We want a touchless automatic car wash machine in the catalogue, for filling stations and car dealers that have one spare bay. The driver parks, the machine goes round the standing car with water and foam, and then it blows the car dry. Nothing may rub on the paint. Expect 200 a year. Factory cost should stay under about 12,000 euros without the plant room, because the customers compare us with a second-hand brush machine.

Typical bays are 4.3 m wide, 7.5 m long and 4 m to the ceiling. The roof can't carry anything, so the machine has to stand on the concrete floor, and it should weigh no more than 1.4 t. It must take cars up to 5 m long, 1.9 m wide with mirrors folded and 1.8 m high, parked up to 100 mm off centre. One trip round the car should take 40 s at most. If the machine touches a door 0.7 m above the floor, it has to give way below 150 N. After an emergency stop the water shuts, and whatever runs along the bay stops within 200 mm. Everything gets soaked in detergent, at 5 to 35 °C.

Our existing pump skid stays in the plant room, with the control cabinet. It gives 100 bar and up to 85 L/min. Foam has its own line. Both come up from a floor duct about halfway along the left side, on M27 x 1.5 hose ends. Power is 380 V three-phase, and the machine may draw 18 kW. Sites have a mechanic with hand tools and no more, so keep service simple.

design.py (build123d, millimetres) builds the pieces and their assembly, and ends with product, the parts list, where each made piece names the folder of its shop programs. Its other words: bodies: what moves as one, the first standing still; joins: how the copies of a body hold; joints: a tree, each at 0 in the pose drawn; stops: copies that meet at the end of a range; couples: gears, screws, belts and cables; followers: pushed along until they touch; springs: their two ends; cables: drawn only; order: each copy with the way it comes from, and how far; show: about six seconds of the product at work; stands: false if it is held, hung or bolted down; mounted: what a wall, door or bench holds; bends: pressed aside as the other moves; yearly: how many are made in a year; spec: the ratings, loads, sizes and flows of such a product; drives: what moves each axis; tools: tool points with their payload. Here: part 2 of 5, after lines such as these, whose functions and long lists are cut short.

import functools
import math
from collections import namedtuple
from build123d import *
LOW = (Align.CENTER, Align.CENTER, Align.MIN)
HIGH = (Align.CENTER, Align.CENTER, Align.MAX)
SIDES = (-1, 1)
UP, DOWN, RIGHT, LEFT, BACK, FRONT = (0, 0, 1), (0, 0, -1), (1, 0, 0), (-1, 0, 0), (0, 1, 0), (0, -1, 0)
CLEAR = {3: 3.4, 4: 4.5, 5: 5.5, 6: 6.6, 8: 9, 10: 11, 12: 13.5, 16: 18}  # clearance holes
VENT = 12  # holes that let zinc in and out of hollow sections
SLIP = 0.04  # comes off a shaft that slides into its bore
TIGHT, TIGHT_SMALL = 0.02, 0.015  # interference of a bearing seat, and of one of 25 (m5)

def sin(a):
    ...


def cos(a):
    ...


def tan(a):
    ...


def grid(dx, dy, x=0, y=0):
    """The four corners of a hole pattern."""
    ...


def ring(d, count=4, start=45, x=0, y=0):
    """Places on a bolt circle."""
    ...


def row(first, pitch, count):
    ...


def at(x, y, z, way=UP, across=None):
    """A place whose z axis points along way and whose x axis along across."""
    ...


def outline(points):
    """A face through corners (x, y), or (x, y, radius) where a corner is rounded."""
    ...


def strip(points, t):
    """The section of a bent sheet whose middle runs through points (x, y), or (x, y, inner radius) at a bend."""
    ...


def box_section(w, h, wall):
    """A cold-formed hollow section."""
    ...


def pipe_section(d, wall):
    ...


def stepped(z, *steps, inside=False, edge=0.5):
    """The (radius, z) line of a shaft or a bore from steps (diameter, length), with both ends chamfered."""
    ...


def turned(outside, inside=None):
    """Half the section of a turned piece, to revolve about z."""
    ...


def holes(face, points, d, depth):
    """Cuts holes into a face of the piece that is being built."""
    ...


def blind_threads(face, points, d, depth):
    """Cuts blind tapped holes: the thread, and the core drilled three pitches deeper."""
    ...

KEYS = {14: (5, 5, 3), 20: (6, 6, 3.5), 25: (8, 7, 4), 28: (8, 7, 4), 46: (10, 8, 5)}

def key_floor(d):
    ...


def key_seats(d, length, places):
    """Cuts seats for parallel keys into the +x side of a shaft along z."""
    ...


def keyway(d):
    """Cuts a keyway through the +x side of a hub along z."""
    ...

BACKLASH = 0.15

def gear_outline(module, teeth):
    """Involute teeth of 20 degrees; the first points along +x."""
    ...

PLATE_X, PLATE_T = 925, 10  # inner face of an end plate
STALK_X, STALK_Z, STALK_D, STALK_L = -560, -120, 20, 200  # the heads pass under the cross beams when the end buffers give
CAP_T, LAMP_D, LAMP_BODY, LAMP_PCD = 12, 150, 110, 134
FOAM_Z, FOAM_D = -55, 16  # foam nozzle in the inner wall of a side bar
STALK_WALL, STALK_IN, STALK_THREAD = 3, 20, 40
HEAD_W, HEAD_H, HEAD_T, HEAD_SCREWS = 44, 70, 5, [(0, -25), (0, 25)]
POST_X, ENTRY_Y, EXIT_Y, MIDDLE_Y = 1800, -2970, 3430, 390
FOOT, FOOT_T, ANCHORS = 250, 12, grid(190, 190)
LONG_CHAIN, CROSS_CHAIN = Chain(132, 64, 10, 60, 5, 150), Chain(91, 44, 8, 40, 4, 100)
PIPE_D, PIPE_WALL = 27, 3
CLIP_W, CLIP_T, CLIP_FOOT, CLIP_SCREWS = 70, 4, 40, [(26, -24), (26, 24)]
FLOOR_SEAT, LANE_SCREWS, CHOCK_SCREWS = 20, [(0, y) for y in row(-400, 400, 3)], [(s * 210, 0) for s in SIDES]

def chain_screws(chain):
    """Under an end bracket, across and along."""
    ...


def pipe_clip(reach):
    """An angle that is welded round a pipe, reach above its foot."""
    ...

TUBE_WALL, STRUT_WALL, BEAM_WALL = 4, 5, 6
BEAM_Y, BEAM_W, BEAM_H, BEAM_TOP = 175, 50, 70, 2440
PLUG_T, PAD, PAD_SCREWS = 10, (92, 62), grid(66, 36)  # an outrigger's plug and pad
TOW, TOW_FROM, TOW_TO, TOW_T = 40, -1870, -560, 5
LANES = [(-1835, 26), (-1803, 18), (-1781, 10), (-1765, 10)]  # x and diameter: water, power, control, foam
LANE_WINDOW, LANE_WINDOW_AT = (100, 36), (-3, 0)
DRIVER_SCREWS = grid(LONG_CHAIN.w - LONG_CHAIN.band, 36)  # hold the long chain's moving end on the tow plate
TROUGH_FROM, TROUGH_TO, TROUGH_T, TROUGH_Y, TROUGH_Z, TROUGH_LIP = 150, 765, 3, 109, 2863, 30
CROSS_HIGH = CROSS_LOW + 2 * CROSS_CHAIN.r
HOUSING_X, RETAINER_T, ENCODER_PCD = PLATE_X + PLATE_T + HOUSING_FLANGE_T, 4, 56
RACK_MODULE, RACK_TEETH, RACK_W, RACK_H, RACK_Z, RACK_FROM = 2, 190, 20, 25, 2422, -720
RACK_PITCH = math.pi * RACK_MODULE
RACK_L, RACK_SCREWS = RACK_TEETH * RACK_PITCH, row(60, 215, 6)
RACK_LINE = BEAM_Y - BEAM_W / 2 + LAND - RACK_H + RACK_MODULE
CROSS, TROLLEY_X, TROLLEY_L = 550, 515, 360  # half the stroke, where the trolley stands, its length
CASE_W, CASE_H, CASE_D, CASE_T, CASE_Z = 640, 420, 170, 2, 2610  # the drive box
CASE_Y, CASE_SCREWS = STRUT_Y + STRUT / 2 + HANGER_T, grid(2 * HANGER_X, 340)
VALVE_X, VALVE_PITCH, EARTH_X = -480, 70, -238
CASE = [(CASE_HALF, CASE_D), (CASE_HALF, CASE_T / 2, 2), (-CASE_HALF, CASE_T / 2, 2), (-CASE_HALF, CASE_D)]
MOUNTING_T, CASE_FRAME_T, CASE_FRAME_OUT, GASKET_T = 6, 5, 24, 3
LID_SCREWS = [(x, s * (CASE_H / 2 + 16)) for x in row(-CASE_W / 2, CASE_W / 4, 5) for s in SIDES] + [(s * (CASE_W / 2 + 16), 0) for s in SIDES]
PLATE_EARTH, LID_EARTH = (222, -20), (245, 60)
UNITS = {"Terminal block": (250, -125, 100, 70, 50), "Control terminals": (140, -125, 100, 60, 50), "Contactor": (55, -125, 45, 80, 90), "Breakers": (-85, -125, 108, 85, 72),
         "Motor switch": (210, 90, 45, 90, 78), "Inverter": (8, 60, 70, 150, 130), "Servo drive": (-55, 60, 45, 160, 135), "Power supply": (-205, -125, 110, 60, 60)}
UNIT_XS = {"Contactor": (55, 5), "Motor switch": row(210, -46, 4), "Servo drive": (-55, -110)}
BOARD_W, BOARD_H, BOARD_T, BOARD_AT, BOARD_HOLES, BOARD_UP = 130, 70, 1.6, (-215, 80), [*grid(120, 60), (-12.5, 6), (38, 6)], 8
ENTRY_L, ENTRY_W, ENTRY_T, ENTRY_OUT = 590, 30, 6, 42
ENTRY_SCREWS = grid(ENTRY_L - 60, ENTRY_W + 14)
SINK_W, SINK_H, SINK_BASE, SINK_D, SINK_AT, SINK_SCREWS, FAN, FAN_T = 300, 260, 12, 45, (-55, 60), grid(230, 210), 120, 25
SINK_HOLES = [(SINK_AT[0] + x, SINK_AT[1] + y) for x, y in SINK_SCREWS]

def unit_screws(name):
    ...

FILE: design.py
def make_drive_box():
    with BuildPart() as box:
        extrude(Plane.YZ * strip(CASE, CASE_T), CASE_W / 2, both=True)
        roof = at(0, CASE_H / 2, ENTRY_OUT, BACK)
        holes(Plane.XY.offset(CASE_T), CASE_SCREWS, CLEAR[6], CASE_T)  # shut by the hangers, on sealant
        holes(Plane.XY.offset(CASE_T), SINK_HOLES, CLEAR[5], CASE_T)  # shut by the heat sink
        holes(roof, ENTRY_SCREWS, 5.4, CASE_T)
        with BuildSketch(Plane(roof)):
            RectangleRounded(ENTRY_L, ENTRY_W, 5)
        extrude(amount=-CASE_T, mode=Mode.SUBTRACT)
    return box.part


def make_box_end():
    with BuildPart() as end:
        extrude(outline([(-CASE_H / 2, 0, 2 * CASE_T), (CASE_H / 2, 0, 2 * CASE_T), (CASE_H / 2, CASE_D), (-CASE_H / 2, CASE_D)]), CASE_T / 2, both=True)
    return end.part


def box_ring(outer, inner, t, screw=None):
    """A flat ring whose edges lie so far outside the box's walls; with no inner edge, a plate."""
    with BuildPart() as flat:
        with BuildSketch():
            RectangleRounded(CASE_W + 2 * outer, CASE_H + 2 * outer, 10)
            if inner is not None:
                RectangleRounded(CASE_W + 2 * inner, CASE_H + 2 * inner, 6, mode=Mode.SUBTRACT)
        extrude(amount=t)
        if screw:
            holes(Plane.XY.offset(t), LID_SCREWS, screw, t)
    return flat.part


def make_box_frame():
    return box_ring(CASE_FRAME_OUT, -10, CASE_FRAME_T, 5)


def make_lid_rim():
    return box_ring(CASE_FRAME_OUT, 7, CASE_T, CLEAR[5])


def make_lid_gasket():
    return box_ring(4, -8, GASKET_T)


def make_box_lid():
    with BuildPart() as lid:
        add(box_ring(CASE_FRAME_OUT, None, CASE_T, CLEAR[5]))
        holes(Plane.XY.offset(CASE_T), [LID_EARTH], 5, CASE_T)
    return lid.part


def make_mounting_plate():
    """Carries the units. The cold-plate drives give their 120 W through it, the box's back and thermal paste to the heat sink outside: 0.08 K/W, or 40 C at the plate in a bay of 30 C."""
    face = Plane.XY.offset(MOUNTING_T)
    with BuildPart() as plate:
        add(box_ring(-14, None, MOUNTING_T))
        holes(face, CASE_SCREWS, CLEAR[6], MOUNTING_T)
        holes(face, SINK_HOLES, CLEAR[5], MOUNTING_T)
        holes(face, [p for name in UNITS for p in unit_screws(name)], 4, MOUNTING_T)
        holes(face, [(BOARD_AT[0] + x, BOARD_AT[1] + y) for x, y in BOARD_HOLES], 3, MOUNTING_T)
        holes(face, [PLATE_EARTH], 5, MOUNTING_T)
    return plate.part


def make_sensor_board():
    with BuildPart() as board:
        with BuildSketch():
            Rectangle(BOARD_W, BOARD_H)
        extrude(amount=BOARD_T)
        holes(Plane.XY.offset(BOARD_T), BOARD_HOLES, 3.2, BOARD_T)
    return board.part


# ---------------------------------------------------------------- cross trolley and pivot
# Heights are the product's; x and y count from the pivot.
GUIDE_H, BLOCK_SCREWS, BLOCKS = 30, grid(36, 32), grid(260, 2 * BEAM_Y)  # profile guide of size 20
TROLLEY_W, TROLLEY_T = 400, 12
TROLLEY_TOP = BEAM_TOP + GUIDE_H + TROLLEY_T
PINION_TEETH, PINION_W, PINION_HUB = 40, 20, 16
PINION_AT = (-125, RACK_LINE - RACK_MODULE * PINION_TEETH / 2)
SHROUD_R, SHROUD_T, SHROUD_H, SHROUD_EAR, SHROUD_SCREWS = 48, 3, 71, 4, [(s * 40, -40) for s in SIDES]  # the guard of the rack pinion
SMALL_SPIGOT, SMALL_PCD, SMALL_SHAFT = 50, 70, 14  # planetary reducer of size 60
LARGE_SPIGOT, LARGE_PCD, LARGE_SHAFT = 80, 100, 20  # planetary reducer of size 90
SLEW_MODULE, SLEW_TEETH, SLEW_PINION_TEETH, SLEW_W, SLEW_Z, SLEW_HUB, SLEW_SEAT = 2.5, 72, 18, 25, 2545, 13, 46
SLEW_CENTRES = SLEW_MODULE * (SLEW_TEETH + SLEW_PINION_TEETH) / 2
SLEW_MARK, SLEW_MARK_D = (0, 68), 22  # the hole in the gear that the home switch finds
CUP_D, CUP_W, CONE_D, CONE_W, TAPER_W = 90, 17, 50, 20, 21.75  # 30210
PIVOT_LOW, PIVOT_TOP, PIVOT_D, PIVOT_FLANGE, PIVOT_PCD, LOW_CUP, CUP_SHOULDER = 2372, 2510, 110, 150, 130, 2391, 80
SEAL_D, SEAL_W, SEAL_IN, SLEEVE_D, SLEEVE_L = 55, 8, 2, 60, 14  # a lip seal shuts each end of the bore; the upper one runs on a sleeve
TOP_CUP = PIVOT_TOP - SLEEVE_L
LOW_CONE, TOP_CONE = LOW_CUP + CUP_W - TAPER_W, TOP_CUP - CUP_W + TAPER_W
CUP_TIGHT = 0.07  # the cups stay tight in the aluminium when it is warm
PIVOT_PLAY = 0.15  # comes off the housing where it drops into the trolley plate
PIVOT = stepped(PIVOT_LOW - PIVOT_TOP, (PIVOT_D - PIVOT_PLAY, TROLLEY_TOP - PIVOT_LOW), (PIVOT_FLANGE, PIVOT_TOP - TROLLEY_TOP), edge=1)
PIVOT_BORE = stepped(PIVOT_LOW - PIVOT_TOP, (CUP_D, LOW_CUP - PIVOT_LOW), (CUP_D - CUP_TIGHT, CUP_W), (CUP_SHOULDER, TOP_CUP - LOW_CUP - 2 * CUP_W), (CUP_D - CUP_TIGHT, CUP_W), (CUP_D, SLEEVE_L), inside=True)
SEAL_SLEEVE, SEAL_SLEEVE_BORE = stepped(0, (SLEEVE_D, SLEEVE_L), edge=1), stepped(0, (CONE_D + 0.1, SLEEVE_L), inside=True)
NIPPLE_Z, INSERT_D, INSERT_L = 2440, 7, 6  # grease nipples: M8 x 1 in the housing, M6 in a brass insert in the gear case
FLINGER_D, FLINGER_T, FLINGER_Z = 112, 1.5, TOP_CONE + SLEEVE_L
ARM_TOP, BACK_T, HUB_D, HUB_T, HUB_SCREWS, HUB_SPIGOT = 2305, 6, 90, 12, ring(70, 6, 30), 45
SADDLE_W, SADDLE_LUG_W, SADDLE_LUG_H, SADDLE_LUG_T = 123, 56, 30, 6  # the spindle's flange straddles the beam
SPINDLE_TOP, SPINDLE_NECK, SPINDLE_EYE, LANCE_SCREWS_Z = 2680, 45, 32, 2668
# Only the lower cone is pressed on; the upper one slides, so that the locknut sets the pair.
SPINDLE_THREAD_Z = FLINGER_Z - 4
SPINDLE = stepped(-BACK_T, (HUB_SPIGOT, BACK_T + HUB_T), (SEAL_D, LOW_CONE - ARM_TOP - HUB_T), (CONE_D + TIGHT, CONE_W + 1), (CONE_D - TIGHT, SLEW_Z - SLEW_HUB - LOW_CONE - CONE_W - 1),
                  (SLEW_SEAT - SLIP, SLEW_HUB + SLEW_W), (SPINDLE_NECK - SLIP, SPINDLE_TOP - SLEW_Z - SLEW_W))
SPINDLE_BORE = stepped(-BACK_T, (SPINDLE_EYE, SPINDLE_TOP - ARM_TOP + BACK_T), inside=True, edge=1)
SLEW_KEY_L, SLEW_KEY_Z = 32, SLEW_Z + (SLEW_W - SLEW_HUB) / 2
DECK_Z, DECK_T, PILLARS = 2574, 10, [(-62, -98), (-62, 98), (150, -80), (150, 80)]
DECK_TOP, PILLAR_D, PILLAR_L = DECK_Z + DECK_T, 25, DECK_Z - TROLLEY_TOP
PILLAR_PILOT, PILOT_L, PILLAR_THREAD = 16, 8, 24  # pilots in reamed holes carry the slew gears' centres from the trolley plate to the deck
DECK_WASHER_D, DECK_WASHER_T = 25, 4  # DIN 7349, stiff enough to span a pilot's hole
PILLAR = stepped(-PILOT_L, (PILLAR_PILOT - SLIP, PILOT_L), (PILLAR_D, PILLAR_L), (PILLAR_PILOT - SLIP, PILOT_L), edge=0.8)
GEAR_CASE_R, GEAR_CASE_NOSE, GEAR_CASE_T, GEAR_CASE_Z, GEAR_CASE_SCREWS = 98, 32, 3, 2527, [(85, s * 65) for s in SIDES]
GEAR_NIPPLE = at(SLEW_CENTRES + GEAR_CASE_NOSE + 3, 0, SLEW_Z - SLEW_HUB / 2, RIGHT, UP)  # with the nipple out, a key reaches the gear's set screw
MAST, MAST_WALL, MAST_X, MAST_T, MAST_W, MAST_SCREWS = 30, 3, 185, 5, 40, [(0, s * 33) for s in SIDES]  # tows the cross chain
MAST_L = CROSS_HIGH - CROSS_CHAIN.h / 2 - 2 * MAST_T - DECK_TOP
RING_SCREWS, RING_H = ring(116, 2, 45), 56
LANCE_D, LANCE_WALL, LANCE_LOW, LANCE_TOP, LANCE_THREAD, LANCE_SOCKET = 22, 3, 2240, 2735, 34, 12  # welded into the tee; M22 x 1.5 at the top
UNION_Z, UNION_H, UNION_NOSE, UNION_SCREWS = 2750, 85, 33, ring(48, 2, 90)
UNION_STAY_W, UNION_STAY_T, UNION_STAY_SCREWS = 70, 4, [(-85, -22), (-85, 22)]
UNION_STAY_H = UNION_Z + UNION_H - DECK_TOP + UNION_STAY_T / 2
UNION_STAY = [(-100, UNION_STAY_T / 2), (-60, UNION_STAY_T / 2, 5), (-60, UNION_STAY_H, 5), (32, UNION_STAY_H)]


def make_trolley_plate():
    face = Plane.XY.offset(TROLLEY_T)
    with BuildPart() as plate:
        with BuildSketch():
            RectangleRounded(TROLLEY_L, TROLLEY_W, 12)
        extrude(amount=TROLLEY_T)
        holes(face, [(0, 0)], PIVOT_D, TROLLEY_T)
        holes(face, ring(PIVOT_PCD), 8, TROLLEY_T)
        holes(face, PILLARS, PILLAR_PILOT, TROLLEY_T)
        holes(face, [PINION_AT], SMALL_SPIGOT, TROLLEY_T)
        holes(face, ring(SMALL_PCD, 4, 45, *PINION_AT) + [(PINION_AT[0] + x, PINION_AT[1] + y) for x, y in SHROUD_SCREWS], 5, TROLLEY_T)
        holes(face, [(x + u, y + v) for x, y in BLOCKS for u, v in BLOCK_SCREWS], CLEAR[5], TROLLEY_T)
    return plate.part


def make_rack():
    """Along x from its left end, teeth towards -y, pitch line on y = 0."""
    back, tip, root = RACK_H - RACK_MODULE, -RACK_MODULE, 1.25 * RACK_MODULE
    gap = lambda y: RACK_PITCH / 4 + BACKLASH / 2 - y * tan(20)
    teeth = [(x + s * gap(y), y) for x in row(RACK_PITCH / 2, RACK_PITCH, RACK_TEETH) for s, y in ((-1, tip), (-1, root), (1, root), (1, tip))]
    with BuildPart() as rack:
        extrude(outline([(0, back), (0, tip), *teeth, (RACK_L, tip), (RACK_L, back)]), RACK_W / 2, both=True)
        blind_threads(at(0, back, 0, BACK), [(x, 0) for x in RACK_SCREWS], 6, 12)
    return rack.part


RACK_PINION_D, SLEW_GEAR_D, SLEW_PINION_D = RACK_MODULE * (PINION_TEETH + 2), SLEW_MODULE * (SLEW_TEETH + 2), SLEW_MODULE * (SLEW_PINION_TEETH + 2)
RACK_PINION_HUB, SLEW_HUB_D = 32, 70
RACK_PINION_BORE = stepped(0, (SMALL_SHAFT, PINION_W + PINION_HUB), inside=True)
SLEW_GEAR_BORE = stepped(-SLEW_HUB, (SLEW_SEAT, SLEW_HUB + SLEW_W), inside=True)
SLEW_PINION_BORE = stepped(0, (LARGE_SHAFT, SLEW_W + 2), inside=True)


def make_rack_pinion():
    with BuildPart() as pinion:
        extrude(gear_outline(RACK_MODULE, PINION_TEETH), PINION_W)
        Cylinder(RACK_PINION_HUB / 2, PINION_W + PINION_HUB, align=LOW)
        revolve(turned(RACK_PINION_BORE), Axis.Z, mode=Mode.SUBTRACT)
        keyway(SMALL_SHAFT)
    return pinion.part


def make_pinion_guard():
    """Hangs under the trolley plate about the pinion, and passes rack and beam with a gap of 3."""
    beam = BEAM_Y - BEAM_W / 2 - PINION_AT[1]
    plan = lambda r, end: outline([(r, end), (-r, end), (-r, -r, r - 1), (r, -r, r - 1)])
    with BuildPart() as guard:
        extrude(plan(SHROUD_R, beam - 3), -SHROUD_H)
        with Locations(*SHROUD_SCREWS):
            Cylinder(11, SHROUD_EAR, align=HIGH)
        extrude(plan(SHROUD_R - SHROUD_T, beam), SHROUD_T - SHROUD_H, mode=Mode.SUBTRACT)
        with Locations((0, beam, RACK_Z - TROLLEY_TOP + TROLLEY_T)):
            Box(3 * SHROUD_R, 2 * (RACK_H + 3), RACK_W + 6, mode=Mode.SUBTRACT)
        holes(Plane.XY, SHROUD_SCREWS, CLEAR[5], SHROUD_EAR)
    return guard.part


def make_slew_gear():
    with BuildPart() as gear:
        extrude(gear_outline(SLEW_MODULE, SLEW_TEETH), SLEW_W)
        Cylinder(SLEW_HUB_D / 2, SLEW_HUB, align=HIGH)
        revolve(turned(SLEW_GEAR_BORE), Axis.Z, mode=Mode.SUBTRACT)
        keyway(SLEW_SEAT)
        holes(Plane.YZ.offset(SLEW_HUB_D / 2), [(0, -SLEW_HUB / 2)], 6, SLEW_HUB_D / 2)
        holes(Plane.XY.offset(SLEW_W), [SLEW_MARK], SLEW_MARK_D, SLEW_W)
    return gear.part


def make_slew_pinion():
    with BuildPart() as pinion:
        extrude(gear_outline(SLEW_MODULE, SLEW_PINION_TEETH), SLEW_W + 2)
        revolve(turned(SLEW_PINION_BORE), Axis.Z, mode=Mode.SUBTRACT)
        keyway(LARGE_SHAFT)
    return pinion.part


def make_pivot_housing():
    with BuildPart() as housing:
        revolve(turned(PIVOT, PIVOT_BORE), Axis.Z)
        holes(Plane.XY, ring(PIVOT_PCD), CLEAR[8], PIVOT_TOP - TROLLEY_TOP)
        holes(at(0, -PIVOT_D / 2, NIPPLE_Z - PIVOT_TOP, FRONT), [(0, 0)], 8, PIVOT_D / 2)
    return housing.part


def make_seal_sleeve():
    with BuildPart() as sleeve:
        revolve(turned(SEAL_SLEEVE, SEAL_SLEEVE_BORE), Axis.Z)
    return sleeve.part


def make_pivot_cap():
    with BuildPart() as cap:
        extrude(pipe_section(PIVOT_FLANGE, (PIVOT_FLANGE - 84) / 2), RETAINER_T)
        holes(Plane.XY.offset(RETAINER_T), ring(PIVOT_PCD), CLEAR[8], RETAINER_T)
    return cap.part


def make_flinger():
    """Turns with the spindle close over the cap, and keeps drips and gear grease off the upper seal."""
    with BuildPart() as disc:
        extrude(pipe_section(FLINGER_D, (FLINGER_D - CONE_D - 0.4) / 2), FLINGER_T)
    return disc.part


def make_spindle():
    """From the top of the arm. Three set screws centre the lance; M50 x 1.5 for the locknut."""
    with BuildPart() as spindle:
        revolve(turned(SPINDLE, SPINDLE_BORE), Axis.Z)
        key_seats(SLEW_SEAT, SLEW_KEY_L, [SLEW_KEY_Z - ARM_TOP])
        for a in row(0, 120, 3):
            holes(Rot(0, 0, a) * at(SPINDLE_NECK / 2, 0, LANCE_SCREWS_Z - ARM_TOP, RIGHT), [(0, 0)], 5, SPINDLE_NECK / 2)
    return spindle.part


def make_spindle_flange():
    with BuildPart() as flange:
        with BuildSketch():
            RectangleRounded(HUB_D, SADDLE_W, 15)
            Circle(HUB_SPIGOT / 2 + 0.2, mode=Mode.SUBTRACT)
        extrude(amount=HUB_T)
        holes(Plane.XY.offset(HUB_T), HUB_SCREWS, 8, HUB_T)
    return flange.part


def make_saddle_lug():
    half = SADDLE_LUG_W / 2
    with BuildPart() as lug:
        extrude(outline([(-half, 0), (-half, -SADDLE_LUG_H, 8), (half, -SADDLE_LUG_H, 8), (half, 0)]), SADDLE_LUG_T / 2, both=True)
    return lug.part


def make_pillar():
    with BuildPart() as pillar:
        revolve(turned(PILLAR), Axis.Z)
        for end in (at(0, 0, -PILOT_L, DOWN), at(0, 0, PILLAR_L + PILOT_L)):
            blind_threads(end, [(0, 0)], 10, PILLAR_THREAD)
    return pillar.part


def make_deck():
    """Carries the slewing drive, and is the lid of the gear case."""
    face, half = Plane.XY.offset(DECK_T), [(MAST_X + 22, 55, 10), (168, 97, 12), (-78, 116, 12), (-78, 72, 8), (-104, 38, 8)]
    with BuildPart() as deck:
        extrude(outline(half + [(x, -y, r) for x, y, r in half[::-1]]), DECK_T)
        holes(face, [(0, 0)], SPINDLE_NECK + 3, DECK_T)
        holes(face, [(SLEW_CENTRES, 0)], LARGE_SPIGOT, DECK_T)
        holes(face, ring(LARGE_PCD, x=SLEW_CENTRES) + UNION_STAY_SCREWS, 6, DECK_T)
        holes(face, PILLARS, PILLAR_PILOT, DECK_T)
        holes(face, RING_SCREWS, 4, DECK_T)
        holes(face, GEAR_CASE_SCREWS, CLEAR[4], DECK_T)
        holes(face, [(MAST_X + x, y) for x, y in MAST_SCREWS], 8, DECK_T)
        holes(face, [SLEW_MARK], 12, DECK_T)  # M12 x 1
    return deck.part


def gear_case_plan(inset):
    """Round the gear and its pinion."""
    big, small = GEAR_CASE_R - inset, GEAR_CASE_NOSE - inset
    a = math.degrees(math.acos((big - small) / SLEW_CENTRES))
    with BuildSketch(mode=Mode.PRIVATE) as plan:
        with BuildLine():
            back = CenterArc((0, 0), big, a, 360 - 2 * a)
            nose = CenterArc((SLEW_CENTRES, 0), small, -a, 2 * a)
            Line(back @ 1, nose @ 0)
            Line(nose @ 1, back @ 0)
        make_face()
    return plan.sketch


def make_gear_case():
    """Stands on the pivot's cap and reaches up to the deck; the slew gears run in it in grease."""
    cap, top = PIVOT_TOP + RETAINER_T, Plane.XY.offset(DECK_Z)
    with BuildPart() as case:
        extrude(top * gear_case_plan(0), DECK_Z - GEAR_CASE_Z, DOWN)
        with Locations(top), Locations(*GEAR_CASE_SCREWS):
            Cylinder(7, 20, align=HIGH)
        with Locations((0, 0, PIVOT_TOP)):
            Cylinder(PIVOT_FLANGE / 2 + GEAR_CASE_T, GEAR_CASE_Z - PIVOT_TOP, align=LOW)
        extrude(top * gear_case_plan(GEAR_CASE_T), DECK_Z - GEAR_CASE_Z - GEAR_CASE_T, DOWN, mode=Mode.SUBTRACT)
        holes(top, [(0, 0)], PIVOT_FLANGE - 2 * GEAR_CASE_T, DECK_Z - cap)
        holes(Plane.XY.offset(cap), [(0, 0)], PIVOT_FLANGE + 0.6, RETAINER_T)
        holes(top, GEAR_CASE_SCREWS, 3.4, 16)
        with Locations(GEAR_NIPPLE):
            Box(14, 14, 7.5, align=HIGH)
        holes(GEAR_NIPPLE, [(0, 0)], INSERT_D, 10)
    return case.part


def make_mast_foot():
    with BuildPart() as foot:
        with BuildSketch():
            RectangleRounded(MAST_W, 90, 6)
            Circle(VENT / 2, mode=Mode.SUBTRACT)
        extrude(amount=MAST_T)
        holes(Plane.XY.offset(MAST_T), MAST_SCREWS, CLEAR[8], MAST_T)
    return foot.part


def make_mast():
    with BuildPart() as mast:
        extrude(box_section(MAST, MAST, MAST_WALL), MAST_L)
        holes(at(MAST / 2, 0, 12, RIGHT), [(0, 0)], 6, MAST_WALL)  # drain
    return mast.part


def make_mast_head():
    """Reaches back over the trough, and carries the moving end of the cross chain."""
    reach = TROUGH_Y + CROSS_CHAIN.w / 2 + 5
    with BuildPart() as head:
        with BuildSketch():
            with Locations((0, (reach - MAST_W / 2) / 2)):
                RectangleRounded(MAST_W, reach + MAST_W / 2, 6)
        extrude(amount=MAST_T)
        holes(Plane.XY.offset(MAST_T), [(v, TROUGH_Y + u) for u, v in chain_screws(CROSS_CHAIN)], CLEAR[CROSS_CHAIN.screw], MAST_T)
    return head.part


def make_lance():
    """The nut under the rotary union seals and locks its one thread, in the open above the slip ring."""
    with BuildPart() as lance:
        extrude(pipe_section(LANCE_D, LANCE_WALL), LANCE_TOP - LANCE_LOW)
    return lance.part


def make_union_stay():
    top = Plane.XY.offset(UNION_STAY_H + UNION_STAY_T / 2)
    with BuildPart() as stay:
        extrude(Plane.XZ * strip(UNION_STAY, UNION_STAY_T), UNION_STAY_W / 2, both=True)
        holes(Plane.XY.offset(UNION_STAY_T), UNION_STAY_SCREWS, CLEAR[6], UNION_STAY_T)
        holes(top, UNION_SCREWS, CLEAR[6], UNION_STAY_T)
        holes(top, [(0, 0)], PIPE_D + 3, UNION_STAY_T)
    return stay.part


# ---------------------------------------------------------------- arm
# The beam is drawn from the pivot, with z = 0 on its top.
ARM_W, ARM_H, ARM_SHEET, ARM_TAIL, ARM_STEP = 110, 165, 3, -730, 30
ARM_CROWN = [(ARM_TAIL, -ARM_STEP), (-297, -ARM_STEP), (-221, 0), (455, 0), (530, -43)]
ARM_BACK = [(ARM_TAIL + BACK_T / 2, -120), *[(x + BACK_T / 2 * (x == ARM_TAIL), z - BACK_T / 2, 9) for x, z in ARM_CROWN[:-1]], (526, -44)]
ARM_SLOTS, ARM_SLOT, ARM_SLOT_Z = (-600, -455, -270, 0, 135, 270), (85, 14), -128
SPRAY_Z, SPRAY_FROM, SPRAY_TO, SPRAY_NOZZLES, SPRAY_CLIPS, PIPE_THREAD = -112, -705, 300, row(-660, 220, 5), (-170, 60), 20
OUTLET_X, OUTLET_TURN = 125, 135  # the way out to the leg, turned from upright
BAR_OUTLET = at(OUTLET_X, 0, 0, (0, -sin(OUTLET_TURN), cos(OUTLET_TURN)), RIGHT)
BOSS_D, BOSS_IN, BOSS_L, NOZZLE_THREAD = 18, 8, 34, 13.2  # G1/4
BOSS, BOSS_BORE = stepped(0, (BOSS_D - 0.1, BOSS_L)), stepped(0, (11.8, BOSS_L - 14), (NOZZLE_THREAD, 14), inside=True, edge=0)
TEE_L = LANCE_LOW + LANCE_SOCKET - (ARM_TOP + SPRAY_Z + BOSS_IN)
TEE, TEE_BORE = stepped(0, (BOSS_D - 0.1, 18), (32, TEE_L - 18)), stepped(0, (13, TEE_L - LANCE_SOCKET), (LANCE_D + 0.5, LANCE_SOCKET), inside=True, edge=0)
PIPE_PLUG_T = 6
# The knuckle is drawn from its upper hinge, with -z down the leg's slant
ELBOW_X, ELBOW_Z, SLANT, BREAK = 480, -70, 17, 45
DETENT_W, HINGE_D, HINGES, BLOCK, BLOCK_GAP, STOP_OUT = 56, 16, 260, 60, 3, 25
ROLLER_D, ROLLER_W, ROLLER_PIN, ROOT_R, SHOULDER_R = 30, 15, 10, 12, 4  # the roller seats on the two round shoulders of a notch
# Each hinge is held by a friction brake and centred by a light detent, so that a struck leg stays where it is pushed until it is reset by hand.
# Radius of the rim, from the hinge to the seated roller's middle, the friction rings' diameter and bore, the fitted height of their disc springs
Detent = namedtuple("Detent", "rim seat ring_d ring_bore stack")
UPPER_DETENT = Detent(55, 66, 76, 40, 7.4)
LOWER_DETENT = Detent(40, 51, 50, 24, 7.6)  # 64 N m of friction (5.6 kN) and 29 of detent let go at 50 N on the tip
DETENTS = (UPPER_DETENT, LOWER_DETENT)
FRICTION_T, DISC_D, DISC_BORE = (BLOCK - DETENT_W) / 2, 31.5, 16.3
SPRING_D, SPRING_WIRE, SPRING_L, SPRING_POCKET, BLOCK_DRAIN = 34, 6.5, 48, 35, 18  # each detent's spring gives 0.95 kN, and 1.7 with its roller on the rim
BLOCK_BORE, PLUNGER_D, PLUNGER_NOSE, PLUNGER_TAIL, FORK_W, GUIDE_SLOT = 40, 39.85, 7, 20, ROLLER_W + 0.4, (ROLLER_PIN + 0.6, 19)
PLUNGER_SKIRT, PLUNGER_DRAIN = 58, 8
PLUNGER, FORK_DEPTH = stepped(-PLUNGER_SKIRT, (PLUNGER_D, PLUNGER_SKIRT + PLUNGER_NOSE)), PLUNGER_NOSE + ROLLER_D / 2 + 1
LINK_T, LINK_L, LINK_SCREWS, LINK_HOLE = 6, 175, grid(44, 90, 0, -115), 6.2
ROLLER_PIN_L, SWITCH_OFF, SWITCH_GAP = 55, 4, 0.8
ELBOW_SCREWS = grid(70, 36, 395)
SOCKET_D, SOCKET_FROM, SOCKET_TO, SOCKET_SCREW, STEM, COLLAR = 32, 45, 95, 72, 24, 6
HINGE_SPAN = BLOCK + 2 * LINK_T
HINGE_GRIP, HINGE_THREAD = HINGE_SPAN + 3.5, 20  # the screw in the pin's end sets the disc springs, and takes up wear
HINGE_PIN_D, HINGE_PILOT, HINGE_WASHER_T, HINGE_WASHER_BORE = HINGE_D - 0.15, 3, 2, 10.5  # the pin guides the inner two discs, the washer's pilot the outer two
HINGE_PIN = stepped(-HINGE_GRIP, (HINGE_PIN_D, HINGE_GRIP), (24, 4))
HINGE_WASHER = stepped(-HINGE_PILOT, (HINGE_PIN_D, HINGE_PILOT), (20, HINGE_WASHER_T), edge=0)
HOOD_T, HOOD_OUT, HOOD_R = 3, ARM_W / 2 + 1, 25
HOOD_SIDE = [(582, -83), (700, -270), (522, -328, 8), (455, -218, 60), (395, -168, 8), (450, -130, 20), (530, -125, 20)]  # from the pivot
HOOD_SCREWS, HOOD_PILLAR_L = [(s * 12, -135) for s in SIDES], HOOD_OUT - BLOCK / 2 - LINK_T
LEG_X, KNEE_R, LEG_TIP, LEG_D, LEG_PIPE_D = 720, 600, 110, 82, 38
KNEE = (LEG_X - ELBOW_X) / sin(SLANT)  # from the upper hinge to where the slant meets the upright
KNEE_FROM = KNEE - KNEE_R * tan(SLANT / 2)
KNEE_LOW = ARM_TOP + ELBOW_Z - KNEE * cos(SLANT) - KNEE_R * tan(SLANT / 2)
SLEEVE_ROWS = [(HINGES, 71, 46), (366, 63, 44), (496, 52, 42), (656, LEG_D / 2, LEG_D / 2)]  # down the slant, half width, half thickness
SLANT_NOZZLES, LEG_NOZZLES, INLET_AT, HOSE_OUT = (506, 684), (1280, 1050, 860, 650, 460, 310, 170), 415, 38
PIPE_TIP = LEG_TIP + 22
GUARD = [(15, 0), (27, 30), (27, 32)]
GUARD_BORE = [(6.75, 0), (6.75, 3), (12, 3), (24, 32)]
SLANTED = Rot(0, -SLANT, 0)


def make_arm_cheek():
    with BuildPart() as cheek:
        with BuildSketch():
            add(outline([(*ARM_CROWN[0], 15), *[(*p, 15) for p in ARM_CROWN[1:]], (540, -105, 25), (500, -ARM_H, 25), (-670, -ARM_H, 15), (ARM_TAIL, -125, 15)]))
            with Locations(*[(x, ARM_SLOT_Z) for x in ARM_SLOTS]):
                SlotOverall(*ARM_SLOT, mode=Mode.SUBTRACT)
        extrude(amount=ARM_SHEET / 2, both=True)
    return cheek.part


def make_arm_back():
    with BuildPart() as back:
        extrude(Plane.XZ * strip(ARM_BACK, BACK_T), ARM_W / 2 - ARM_SHEET, both=True)
        holes(Plane.XY, [(0, 0)], HUB_SPIGOT + 0.4, BACK_T)
        holes(Plane.XY, HUB_SCREWS + ELBOW_SCREWS, CLEAR[8], BACK_T)
        holes(Plane.XY, [(x + u, v) for x in SPRAY_CLIPS for u, v in CLIP_SCREWS], 6, BACK_T)
    return back.part


def make_spray_bar():
    """Along x from the pivot."""
    with BuildPart() as bar:
        extrude(Plane.YZ.offset(SPRAY_FROM) * pipe_section(PIPE_D, PIPE_WALL), SPRAY_TO - SPRAY_FROM)
        holes(at(0, 0, -PIPE_D, DOWN), [(x, 0) for x in SPRAY_NOZZLES], BOSS_D, PIPE_D)
        holes(Plane.XY.offset(PIPE_D), [(0, 0)], BOSS_D, PIPE_D)
        holes(BAR_OUTLET * Pos(0, 0, PIPE_D), [(0, 0)], BOSS_D, PIPE_D)
    return bar.part


def make_bar_clip():
    return pipe_clip(-SPRAY_Z - BACK_T)


def make_nozzle_boss():
    with BuildPart() as boss:
        revolve(turned(BOSS, BOSS_BORE), Axis.Z)
    return boss.part


def make_tee():
    with BuildPart() as tee:
        revolve(turned(TEE, TEE_BORE), Axis.Z)
    return tee.part


def pipe_plug(d):
    with BuildPart() as plug:
        Cylinder(d / 2 - PIPE_WALL - 0.1, PIPE_PLUG_T, align=LOW)
    return plug.part


def make_pipe_plug():
    return pipe_plug(PIPE_D)


def make_tip_plug():
    return pipe_plug(LEG_PIPE_D)


def detent(kind, stem, turn):
    """The outline of a knuckle block about its hinge: a round rim with a notch, turned by turn from -y, between two corners that stop the swing."""
    end = kind.rim + BLOCK_GAP
    reach, spread = math.hypot(end, STOP_OUT), BREAK + math.degrees(math.atan(STOP_OUT / end))
    rim = spread - math.degrees(math.acos(kind.rim / reach))
    inner, touch = kind.rim - SHOULDER_R, ROLLER_D / 2 + SHOULDER_R
    shoulder = math.degrees(math.acos((inner ** 2 + kind.seat ** 2 - touch ** 2) / (2 * inner * kind.seat)))
    root = inner * cos(shoulder) + math.sqrt((ROOT_R + SHOULDER_R) ** 2 - (inner * sin(shoulder)) ** 2)
    spot = lambda r, a: (r * sin(turn + a), -r * cos(turn + a))
    body = outline([spot(kind.rim, rim), spot(reach, spread), *stem, spot(reach, -spread), spot(kind.rim, -rim)])
    with BuildSketch(mode=Mode.PRIVATE) as sketch:
        with BuildLine():
            ThreePointArc(spot(kind.rim, -rim), spot(kind.rim, 0), spot(kind.rim, rim))
            Line(spot(kind.rim, rim), spot(kind.rim, -rim))
        make_face()
        add(body)
        with Locations(spot(root, 0)):
            Circle(ROOT_R, mode=Mode.SUBTRACT)
        fillet([sketch.vertices().sort_by_distance((*spot(kind.rim, s * shoulder), 0))[0] for s in SIDES], SHOULDER_R)
        Circle(HINGE_D / 2, mode=Mode.SUBTRACT)
    return sketch.sketch


def lift(kind):
    """How far a plunger is pushed back by the rim."""
    return kind.rim + ROLLER_D / 2 - kind.seat


ELBOW_ROOF = -BACK_T - ELBOW_Z
ELBOW_STEM = [(20, 35), (-33, ELBOW_ROOF), (-137, ELBOW_ROOF), (-137, 34)]
LEG_STEM = [(STEM, 14, 12), (STEM, SOCKET_TO), (-STEM, SOCKET_TO), (-STEM, 14, 12)]


def make_elbow_block():
    with BuildPart() as block:
        extrude(detent(UPPER_DETENT, ELBOW_STEM, SLANT), DETENT_W / 2, both=True)
        blind_threads(at(-ELBOW_X, ELBOW_ROOF, 0, BACK), ELBOW_SCREWS, 8, 16)
    return block.part


def make_leg_block():
    with BuildPart() as block:
        extrude(detent(LOWER_DETENT, LEG_STEM, 0), DETENT_W / 2, both=True)
        holes(at(0, SOCKET_TO, 0, BACK), [(0, 0)], SOCKET_D, SOCKET_TO - SOCKET_FROM)
        holes(at(-STEM, SOCKET_SCREW, 0, LEFT), [(0, 0)], CLEAR[10], STEM)
    return block.part


# The hinges, each with z away from the other and y along its pin
HINGE_PLACES = [Pos(0, 0, 0), at(0, 0, -HINGES, DOWN, BACK)]


def pocket(kind):
    """The depth of the bore for a plunger and its spring."""
    return kind.seat + PLUNGER_TAIL + SPRING_L - kind.rim - BLOCK_GAP


def make_spring_block():
    """From the upper hinge; the plates of the lower hinge stand across those of the upper. A slot in each end keeps the roller's pin square, and water runs right through."""
    top, low = UPPER_DETENT.rim + BLOCK_GAP, HINGES - LOWER_DETENT.rim - BLOCK_GAP
    with BuildPart() as block:
        with Locations((0, 0, -top)):
            Box(BLOCK, BLOCK, low - top, align=HIGH)
            Hole(BLOCK_DRAIN / 2)
        for kind, place in zip(DETENTS, HINGE_PLACES):
            end = place * Pos(0, 0, -kind.rim - BLOCK_GAP)
            holes(end, [(0, 0)], BLOCK_BORE, pocket(kind))
            with Locations(end):
                Box(GUIDE_SLOT[0], BLOCK, GUIDE_SLOT[1], align=HIGH, mode=Mode.SUBTRACT)
            for s in SIDES:
                blind_threads(place * at(0, s * BLOCK / 2, 0, (0, s, 0), (-s, 0, 0)), LINK_SCREWS, 6, 12)
    return block.part


def link_plate(kind, hood):
    """Its eye backs a friction ring."""
    face, eye = Plane.XY.offset(LINK_T / 2), kind.ring_d / 2
    half = [(eye, 0), (eye, -15 if eye > BLOCK / 2 else -35), (BLOCK / 2, -58), (BLOCK / 2, -LINK_L, 3)]
    with BuildPart() as link:
        with BuildSketch():
            Circle(eye)
            add(outline(half + [(-p[0], *p[1:]) for p in half[::-1]]))
        extrude(amount=LINK_T / 2, both=True)
        holes(face, [(0, 0)], HINGE_D, LINK_T)
        holes(face, LINK_SCREWS, LINK_HOLE, LINK_T)
        holes(face, [(0, SWITCH_OFF - kind.seat)], 8, LINK_T)  # M8 x 1, for a release switch
        if hood:
            holes(face, HOOD_SCREWS, 6, LINK_T)
    return link.part


def make_link():
    return link_plate(UPPER_DETENT, True)


def make_lower_link():
    return link_plate(LOWER_DETENT, False)


def make_plunger():
    """A fork about its roller's middle, open towards +z; the skirt round its spring guides it over 65."""
    with BuildPart() as plunger:
        revolve(turned(PLUNGER), Axis.Z)
        with Locations((0, 0, PLUNGER_NOSE)):
            Box(BLOCK, FORK_W, FORK_DEPTH, align=HIGH, mode=Mode.SUBTRACT)
        holes(at(0, PLUNGER_D / 2, 0, BACK), [(0, 0)], ROLLER_PIN, PLUNGER_D)
        holes(at(0, 0, -PLUNGER_SKIRT, DOWN), [(0, 0)], SPRING_POCKET, PLUNGER_SKIRT - PLUNGER_TAIL)
        holes(at(0, 0, -PLUNGER_SKIRT, DOWN), [(0, 0)], PLUNGER_DRAIN, PLUNGER_SKIRT)
    return plunger.part


def make_hinge_pin():
    with BuildPart() as pin:
        revolve(turned(HINGE_PIN), Axis.Z)
        blind_threads(at(0, 0, -HINGE_GRIP, DOWN), [(0, 0)], 10, HINGE_THREAD)
    return pin.part


def make_hinge_washer():
    with BuildPart() as washer:
        revolve(turned(HINGE_WASHER), Axis.Z)
        holes(at(0, 0, HINGE_WASHER_T), [(0, 0)], HINGE_WASHER_BORE, HINGE_WASHER_T + HINGE_PILOT)
    return washer.part


# The hood is drawn with z along its back, which lies on y = 0, and its two sides towards +y.
HOOD_HALF = HOOD_OUT + HOOD_T / 2
HOOD = [(-HOOD_HALF, 260), (-HOOD_HALF, HOOD_T / 2, HOOD_R), (HOOD_HALF, HOOD_T / 2, HOOD_R), (HOOD_HALF, 260)]
HOOD_PLACE = at(HOOD_SIDE[0][0], 0, HOOD_SIDE[0][1], (HOOD_SIDE[1][0] - HOOD_SIDE[0][0], 0, HOOD_SIDE[1][1] - HOOD_SIDE[0][1]), FRONT)


def on_hood(place):
    return tuple((HOOD_PLACE.inverse() * place).position)[1:]


def hood_shell():
    side = [(*on_hood(Pos(p[0], 0, p[1])), *p[2:]) for p in HOOD_SIDE]
    length, fold = side[1][1], HOOD_R + 2 * HOOD_T
    with BuildPart(mode=Mode.PRIVATE) as shell:
        extrude(strip(HOOD, HOOD_T), 400, both=True)
        extrude(Plane.YZ * outline([(-1, 0), (-1, length), (fold, length), *side[2:], (fold, 0)]), ARM_W, both=True, mode=Mode.INTERSECT)
    return shell.part


def make_hood():
    shell = hood_shell()
    with BuildPart() as hood:
        add(shell)
        holes(Plane.YZ.offset(ARM_W), [on_hood(Pos(ELBOW_X, 0, ELBOW_Z) * SLANTED * Pos(u, 0, v)) for u, v in HOOD_SCREWS], CLEAR[6], 2 * ARM_W)
    return hood.part


# Leg pipe and sleeve are drawn from the upper hinge, upright.
def on_slant(down, out=0):
    return SLANTED * Pos(out, 0, -down)


def on_upright(z):
    return Pos(LEG_X - ELBOW_X, 0, z - ARM_TOP - ELBOW_Z)


LEG_PORTS = [p * at(0, 0, 0, LEFT) for p in [*map(on_slant, SLANT_NOZZLES), *map(on_upright, LEG_NOZZLES)]]
LEG_INLET = on_slant(INLET_AT) * at(0, 0, 0, LEFT, UP)
LEG_SCREW = on_slant(HINGES + SOCKET_SCREW) * at(0, STEM, 0, BACK)


def leg_line(start, tip):
    """The leg's middle, from start down the slant to the height tip."""
    a, b, c, d = (p.position for p in (on_slant(start), on_slant(KNEE_FROM), on_upright(KNEE_LOW), on_upright(tip)))
    return Wire([Edge.make_line(a, b), Edge.make_tangent_arc(b, b - a, c), Edge.make_line(c, d)])


def leg_rod(d, start, tip):
    with BuildPart(mode=Mode.PRIVATE) as rod:
        with BuildSketch(Plane(on_slant(start))):
            Circle(d / 2)
        sweep(path=leg_line(start, tip))
    return rod.part


LEG_PIPE_FROM = HINGES + SOCKET_TO + COLLAR


def make_leg_pipe():
    with BuildPart() as pipe:
        sweep(on_slant(LEG_PIPE_FROM) * pipe_section(LEG_PIPE_D, PIPE_WALL), leg_line(LEG_PIPE_FROM, PIPE_TIP))
        for port in (*LEG_PORTS, LEG_INLET):
            holes(port * Pos(0, 0, LEG_PIPE_D), [(0, 0)], BOSS_D, LEG_PIPE_D)
    return pipe.part


LEG_PLUG = stepped(-COLLAR - 8, (LEG_PIPE_D - 2 * PIPE_WALL - 0.2, 8), (LEG_PIPE_D, COLLAR), (SOCKET_D - SLIP, SOCKET_TO - SOCKET_FROM - 1))


def make_leg_plug():
    """Shuts the top of the leg pipe; one screw draws its spigot against the wall of the socket, and frees the whole leg."""
    with BuildPart() as plug:
        revolve(turned(LEG_PLUG), Axis.Z)
        holes(at(0, SOCKET_D / 2, SOCKET_TO - SOCKET_SCREW, BACK), [(0, 0)], 10, SOCKET_D)
    return plug.part


def sleeve_skin():
    shank = leg_rod(LEG_D, SLEEVE_ROWS[-1][0], LEG_TIP)
    with BuildPart(mode=Mode.PRIVATE) as foam:
        for down, wide, thick in SLEEVE_ROWS:
            with BuildSketch(Plane(on_slant(down))):
                Ellipse(wide, thick) if wide > thick else Circle(wide)
        loft()
        add(shank)
        fillet(foam.faces().sort_by(Axis.Z)[0].edges(), 12)
    return foam.part

@functools.cache
def sleeve():
    """The whole foam sleeve, hollowed for pipe, bosses, leg block and hose."""
    start = SLEEVE_ROWS[0][0]
    skin, pipe = sleeve_skin(), leg_rod(LEG_PIPE_D, start, PIPE_TIP - 2)
    with BuildPart(mode=Mode.PRIVATE) as foam:
        add(skin)
        add(pipe, mode=Mode.SUBTRACT)
        with Locations(on_slant(start - 1)):
            Box(DETENT_W + 5, 66, SOCKET_TO + 4, align=HIGH, mode=Mode.SUBTRACT)
            for across, thick in ((DETENT_W + 5, 74), (HINGE_SPAN + 8, 58), (106, 36)):
                Box(across, thick, 32, align=HIGH, mode=Mode.SUBTRACT)
        hose = [(0, 1 - start), (-HOSE_OUT - 23, 1 - start), (-HOSE_OUT - 21, -start - 40), (-HOSE_OUT - 12, -INLET_AT - 12), (0, -INLET_AT - 12)]
        extrude(SLANTED * (Plane.XZ * outline(hose)), 12, both=True, mode=Mode.SUBTRACT)
        for port in LEG_PORTS:
            holes(port * Pos(0, 0, LEG_D), [(0, 0)], BOSS_D + 1, LEG_D)
        holes(LEG_PORTS[0] * Pos(0, 0, LEG_D), [(0, 0)], 42, LEG_D - BOSS_IN - BOSS_L + 1)
        # Through the rear half a key reaches the leg's screw, and a finger the hose coupling
        holes(LEG_SCREW * Pos(0, 0, 40), [(0, 0)], 20, 40)
        with BuildSketch(Plane(on_slant(INLET_AT - 45, -HOSE_OUT) * at(0, 0, 0, BACK, UP))):
            SlotOverall(50, 20)
        extrude(amount=LEG_D, mode=Mode.SUBTRACT)
    return foam.part


def sleeve_half(keep):
    whole = sleeve()
    with BuildPart() as half:
        add(whole)
        split(bisect_by=Plane.XZ, keep=keep)
    return half.part


def make_front_sleeve():
    return sleeve_half(Keep.TOP)


def make_rear_sleeve():
    return sleeve_half(Keep.BOTTOM)


def make_nozzle_guard():
    with BuildPart() as guard:
        revolve(turned(GUARD, GUARD_BORE), Axis.Z)
    return guard.part


# ---------------------------------------------------------------- standard parts and bought units, to their outer sizes
FLATS = {5: 8, 8: 13, 10: 16, 12: 18, 16: 24, 20: 30, 22: 30}
HEX_HEAD, NUT_H = {10: 6.4, 12: 7.5}, {5: 4.7, 12: 10.8, 16: 14.8}
CAP_HEAD = {4: 7, 5: 8.5, 6: 10, 8: 13, 10: 16}
BUTTON_HEAD = {3: (5.7, 1.65), 4: (7.6, 2.2), 5: (9.5, 2.75), 6: (10.5, 3.3), 8: (14, 4.4), 10: (17.5, 5.5)}


def hexagon(flats, z, height, mode=Mode.ADD):
    """Adds a hexagon about z to the piece that is being built."""
    extrude(Plane.XY.offset(z) * outline(ring(flats / cos(30), 6, 0)), height, mode=mode)


def rod(d, z, length, x=0, y=0, mode=Mode.ADD):
    """Adds a round step along z to the piece that is being built."""
    with Locations((x, y, z)):
        Cylinder(d / 2, length, align=LOW, mode=mode)


def slab(w, h, z, length, x=0, y=0, r=0, mode=Mode.ADD):
    """Adds a square step along z to the piece that is being built."""
    corners = grid(w, h, x, y)
    extrude(Plane.XY.offset(z) * outline([(*corners[k], r) if r else corners[k] for k in (0, 2, 3, 1)]), length, mode=mode)


def cap_screw(d, length):
    with BuildPart() as screw:
        rod(d, -length, length)
        rod(CAP_HEAD[d], 0, d)
        hexagon(0.8 * d, 0.45 * d, d, Mode.SUBTRACT)
    return screw.part


def button_screw(d, length):
    head, high = BUTTON_HEAD[d]
    with BuildPart() as screw:
        revolve(turned([(d / 2, -length), (d / 2, 0), (head / 2, 0), (head / 2, 0.15 * high), (0.4 * head, 0.65 * high), (0.25 * head, high)]), Axis.Z)
        hexagon(0.6 * d, 0.35 * high, d, Mode.SUBTRACT)
    return screw.part


def hex_bolt(d, length):
    with BuildPart() as bolt:
        rod(d, -length, length)
        hexagon(FLATS[d], 0, HEX_HEAD[d])
    return bolt.part


def set_screw(d, length):
    with BuildPart() as screw:
        rod(d, -length, length)
        hexagon(d / 2, -length / 3, length, Mode.SUBTRACT)
    return screw.part


def nut(d, high=None, insert=0):
    with BuildPart() as part:
        hexagon(FLATS[d], 0, high or NUT_H[d])
        if insert:
            rod(0.94 * FLATS[d], NUT_H[d], insert)
        rod(d, 0, 3 * d, mode=Mode.SUBTRACT)
    return part.part


def bush(bore, d, length):
    with BuildPart() as part:
        extrude(pipe_section(d, (d - bore) / 2), length)
    return part.part


def key(d, length):
    """DIN 6885 A, as it lies in a shaft along z."""
    with BuildPart() as part:
        with BuildSketch(Plane.YZ.offset(key_floor(d))):
            SlotOverall(length, KEYS[d][0], rotation=90)
        extrude(amount=KEYS[d][1])
    return part.part


def anchor():
    """Stud, washer and nut of an M16 floor anchor; its 100 in the concrete are left off"""
    with BuildPart() as part:
        rod(16, -FOOT_T, FOOT_T + 26)
        rod(30, 0, 3)
        hexagon(FLATS[16], 3, NUT_H[16])
    return part.part


def floor_screw():
    """A concrete screw; its 70 in the concrete are left off"""
    with BuildPart() as part:
        rod(10, -FLOOR_SEAT, FLOOR_SEAT)
        rod(24, 0, 2)
        hexagon(15, 2, 7)
    return part.part


def buffer(d, length):
    with BuildPart() as part:
        revolve(turned([(4, -10), (4, 0), (d / 2, 0), (d / 2, length - 4), (d / 2 - 4, length)]), Axis.Z)
    return part.part


def spacer(d, stud, length, depth, flats=None, across=None):
    """A stud below and a tapped hole above, on a hexagon or on a round of rubber."""
    with BuildPart() as part:
        hexagon(flats, 0, length) if flats else rod(across, 0, length)
        rod(d, -stud, stud)
        holes(Plane.XY.offset(length), [(0, 0)], d, depth)
    return part.part


def clinch_nut():
    with BuildPart() as part:
        revolve(turned(stepped(-0.9, (5.4, 0.9), (7.9, 2), edge=0), [(2, -0.9), (2, 2)]), Axis.Z)
    return part.part


def dowel(d, length):
    with BuildPart() as part:
        revolve(turned(stepped(0, (d, length))), Axis.Z)
    return part.part


def ring_terminal():
    """For M5, its barrel towards -y."""
    with BuildPart() as part:
        rod(10, 0, 1)
        slab(5, 6, 0, 1, y=-6)
        slab(6, 10, 0, 6, y=-13, r=1)
        rod(5.3, 0, 1, mode=Mode.SUBTRACT)
    return part.part


def edge_grommet():
    with BuildPart() as part:
        revolve(turned(stepped(-TUBE_WALL - 1, (24, 1), (22, TUBE_WALL), (24, 1), edge=0), [(8.5, -TUBE_WALL - 1), (8.5, 1)]), Axis.Z)
    return part.part


def floor_guide():
    with BuildPart() as part:
        with BuildSketch(Plane.XZ):
            Ellipse(55, 35)
        extrude(amount=510, both=True)
        extrude(Plane.YZ * outline([(-510, 0), (510, 0), (510, 8), (450, 36), (-450, 36), (-510, 8)]), 60, both=True, mode=Mode.INTERSECT)
        holes(Plane.XY.offset(35), LANE_SCREWS, CLEAR[10], 35)
        holes(Plane.XY.offset(35), LANE_SCREWS, 28, 35 - FLOOR_SEAT)
    return part.part


def wheel_chock():
    with BuildPart() as part:
        extrude(Plane.YZ * outline([(-75, 0), (75, 0), (75, 20), (35, 85, 15), (-35, 85, 15), (-75, 20)]), 300, both=True)
        extrude(Plane.XZ * outline([(-300, 0), (300, 0), (300, 25), (250, 90), (-250, 90), (-300, 25)]), 80, both=True, mode=Mode.INTERSECT)
        holes(Plane.XY.offset(85), CHOCK_SCREWS, CLEAR[10], 85)
        holes(Plane.XY.offset(85), CHOCK_SCREWS, 28, 85 - FLOOR_SEAT)
    return part.part


def eared(w, h, depth, pitch, screw, button=False):
    """A boxed unit with a fixing ear, 3 thick, at each end of y."""
    with BuildPart() as unit:
        slab(w, h, 0, depth, r=4)
        slab(20, pitch + 14, 0, 3, r=3)
        holes(Plane.XY.offset(3), [(0, s * pitch / 2) for s in SIDES], CLEAR[screw], 3)
        if button:
            rod(22, depth, 14)
            rod(40, depth + 14, 12)
    return unit.part


def box_unit(name):
    x, y, w, h, depth = UNITS[name]
    return eared(w, h, depth, h + 14, 4)


def heat_sink():
    """From its base, the fins upright; the fan blows onto their middle."""
    with BuildPart() as sink:
        slab(SINK_W, SINK_H, 0, SINK_BASE)
        with Locations((0, 0, SINK_BASE)), GridLocations(11, 0, 28, 1):
            Box(2, SINK_H, SINK_D - SINK_BASE, align=LOW)
        slab(FAN, FAN, SINK_D, FAN_T, r=6)
        extrude(Plane.XY.offset(SINK_D + 2) * pipe_section(FAN - 6, 34), FAN_T, mode=Mode.SUBTRACT)
        holes(at(0, 0, 0, DOWN), SINK_SCREWS, 5, 10)
    return sink.part


# Where each lead passes the roof of the drive box: x in the box, diameter
ENTRIES = {"power": (278, 18), "control": (256, 10), "earth": (-EARTH_X, 5), **{f"blower {k + 1}": (x, 10) for k, x in enumerate(UNIT_XS["Motor switch"])}, "travel": (UNITS["Inverter"][0], 10),
           "cross": (UNIT_XS["Servo drive"][0], 10), "slew": (UNIT_XS["Servo drive"][1], 10), "fan": (-142, 4),
           **{name: (x, 5) for name, x in zip(("home", "encoder", "left lamp", "front head", "valve", "release", "arm home", "rear head", "right lamp"), row(BOARD_AT[0] + 50, -12.5, 9))}}


def entry_plate():
    with BuildPart() as plate:
        slab(ENTRY_L + 20, ENTRY_W + 26, 0, ENTRY_T, r=5)
        holes(Plane.XY.offset(ENTRY_T), ENTRY_SCREWS, CLEAR[4], ENTRY_T)
        for x, d in ENTRIES.values():
            holes(Plane.XY.offset(ENTRY_T), [(x, 0)], d + 0.5, ENTRY_T)
    return plate.part


def lane_grommet():
    with BuildPart() as grommet:
        slab(*LANE_WINDOW, 0, TOW_T, *LANE_WINDOW_AT, r=8)
        for z in (-2, TOW_T):
            slab(LANE_WINDOW[0] + 4, LANE_WINDOW[1] + 4, z, 2, *LANE_WINDOW_AT, r=10)
        for x, d in LANES:
            rod(d + 0.5, -2, TOW_T + 4, x + POST_X, mode=Mode.SUBTRACT)
    return grommet.part


def chain_holes(chain, front):
    """Where the screws enter an end bracket: from its front, or from below."""
    return [at(u, -chain.end / 2, v, FRONT) for u, v in DRIVER_SCREWS] if front else [at(u, v, -chain.h / 2, DOWN) for u, v in chain_screws(chain)]


def chain_end(chain, front=False):
    """The end bracket of an energy chain, along y, with a comb that grips each line; the comb is left off"""
    with BuildPart() as bracket:
        Box(chain.w, chain.end, chain.h)
        Box(chain.w - 2 * chain.band, chain.end, chain.h - 14, mode=Mode.SUBTRACT)
        for place in chain_holes(chain, front):
            holes(place, [(0, 0)], chain.screw, 12)
    return bracket.part


def cable_bush():
    with BuildPart() as part:
        revolve(turned(stepped(-2, (30, 2), (2 * VENT, PLATE_T + PLUG_T + 6), edge=0), stepped(-2, (12, PLATE_T + PLUG_T + 8), edge=0)), Axis.Z)
    return part.part


def photo_eye():
    with BuildPart() as eye:
        rod(18, -26, 26)
        revolve(turned([(19, 0), (19, 5), (12, 12)]), Axis.Z)
    return eye.part


def switch(d, length):
    """An inductive switch, its face on z = 0."""
    with BuildPart() as part:
        rod(d, 0, length)
        hexagon(d + 1, length, 8)
    return part.part


def lamp():
    with BuildPart() as part:
        revolve(turned([(LAMP_BODY / 2, -35), (LAMP_BODY / 2, 0), (LAMP_D / 2, 0), (LAMP_D / 2, 4), (60, 4), (52, 9), (30, 13)]), Axis.Z)
        holes(Plane.XY.offset(4), ring(LAMP_PCD, 3, 30), CLEAR[4], 4)
    return part.part


def ultrasonic_head():
    with BuildPart() as head:
        slab(HEAD_W, 95, 0, 42, r=5)
        holes(at(0, 0, 0, DOWN), HEAD_SCREWS, 4, 10)
        with Locations(at(0, -95 / 2, 21, FRONT)):
            Cylinder(15, 8, align=LOW)
    return head.part


HEAD_PLUG_L = 45


def head_plug():
    """Parts a head's lead when its cover comes off."""
    with BuildPart() as plug:
        revolve(turned(stepped(-12, (STALK_D - 2 * STALK_WALL - 0.2, 12), (17, 14), (14, HEAD_PLUG_L - 14))), Axis.Z)
    return plug.part


def nozzle(orifice):
    """The fan spreads along y."""
    with BuildPart() as part:
        rod(NOZZLE_THREAD, -11, 11)
        hexagon(15, 0, 8)
        rod(12, 8, 5)
        rod(6, -11, 19, mode=Mode.SUBTRACT)
        rod(orifice, 8, 5, mode=Mode.SUBTRACT)
        slab(1.4, 15, 11, 2, mode=Mode.SUBTRACT)
    return part.part


FOAM_AIM = 50  # down from the level, so that the foam passes under the pod


def foam_nozzle():
    with BuildPart() as part:
        rod(FOAM_D, -24, 24)
        hexagon(22, 0, 10)
        with Locations(Pos(0, 0, 15) * Rot(0, -FOAM_AIM, 0)):
            Sphere(9)
            Cylinder(6, 20, align=LOW)
            Cylinder(1.5, 20, align=LOW, mode=Mode.SUBTRACT)
        rod(6, -24, 41, mode=Mode.SUBTRACT)
    return part.part


HOSE_END_L, WATER_VALVE_L = 50, 90
RING_BORE, CORD, GROOVE_W, GROOVE_H = 18, 2, 2.6, 1.5  # the O-ring on a pipe's end is squeezed by a quarter


def o_ring():
    with BuildPart() as part:
        Torus((RING_BORE + CORD) / 2, CORD / 2)
    return part.part


def face_port(length):
    """Cuts the thread, the O-ring's groove and the bore into a fitting; the pipe ends on z = 0."""
    rod(PIPE_D, -16, 16, mode=Mode.SUBTRACT)
    extrude(pipe_section(RING_BORE + 2 * GROOVE_W, GROOVE_W), GROOVE_H, mode=Mode.SUBTRACT)
    rod(16, 0, length, mode=Mode.SUBTRACT)


def water_valve():
    """Drawn open, its coil towards +y."""
    with BuildPart() as part:
        hexagon(36, -16, 26)
        slab(48, 48, 10, WATER_VALVE_L - 36, r=5)
        rod(PIPE_D, WATER_VALVE_L - 26, 26)
        with Locations(at(0, 24, 37, BACK)):
            Cylinder(18, 60, align=LOW)
        face_port(WATER_VALVE_L)
    return part.part
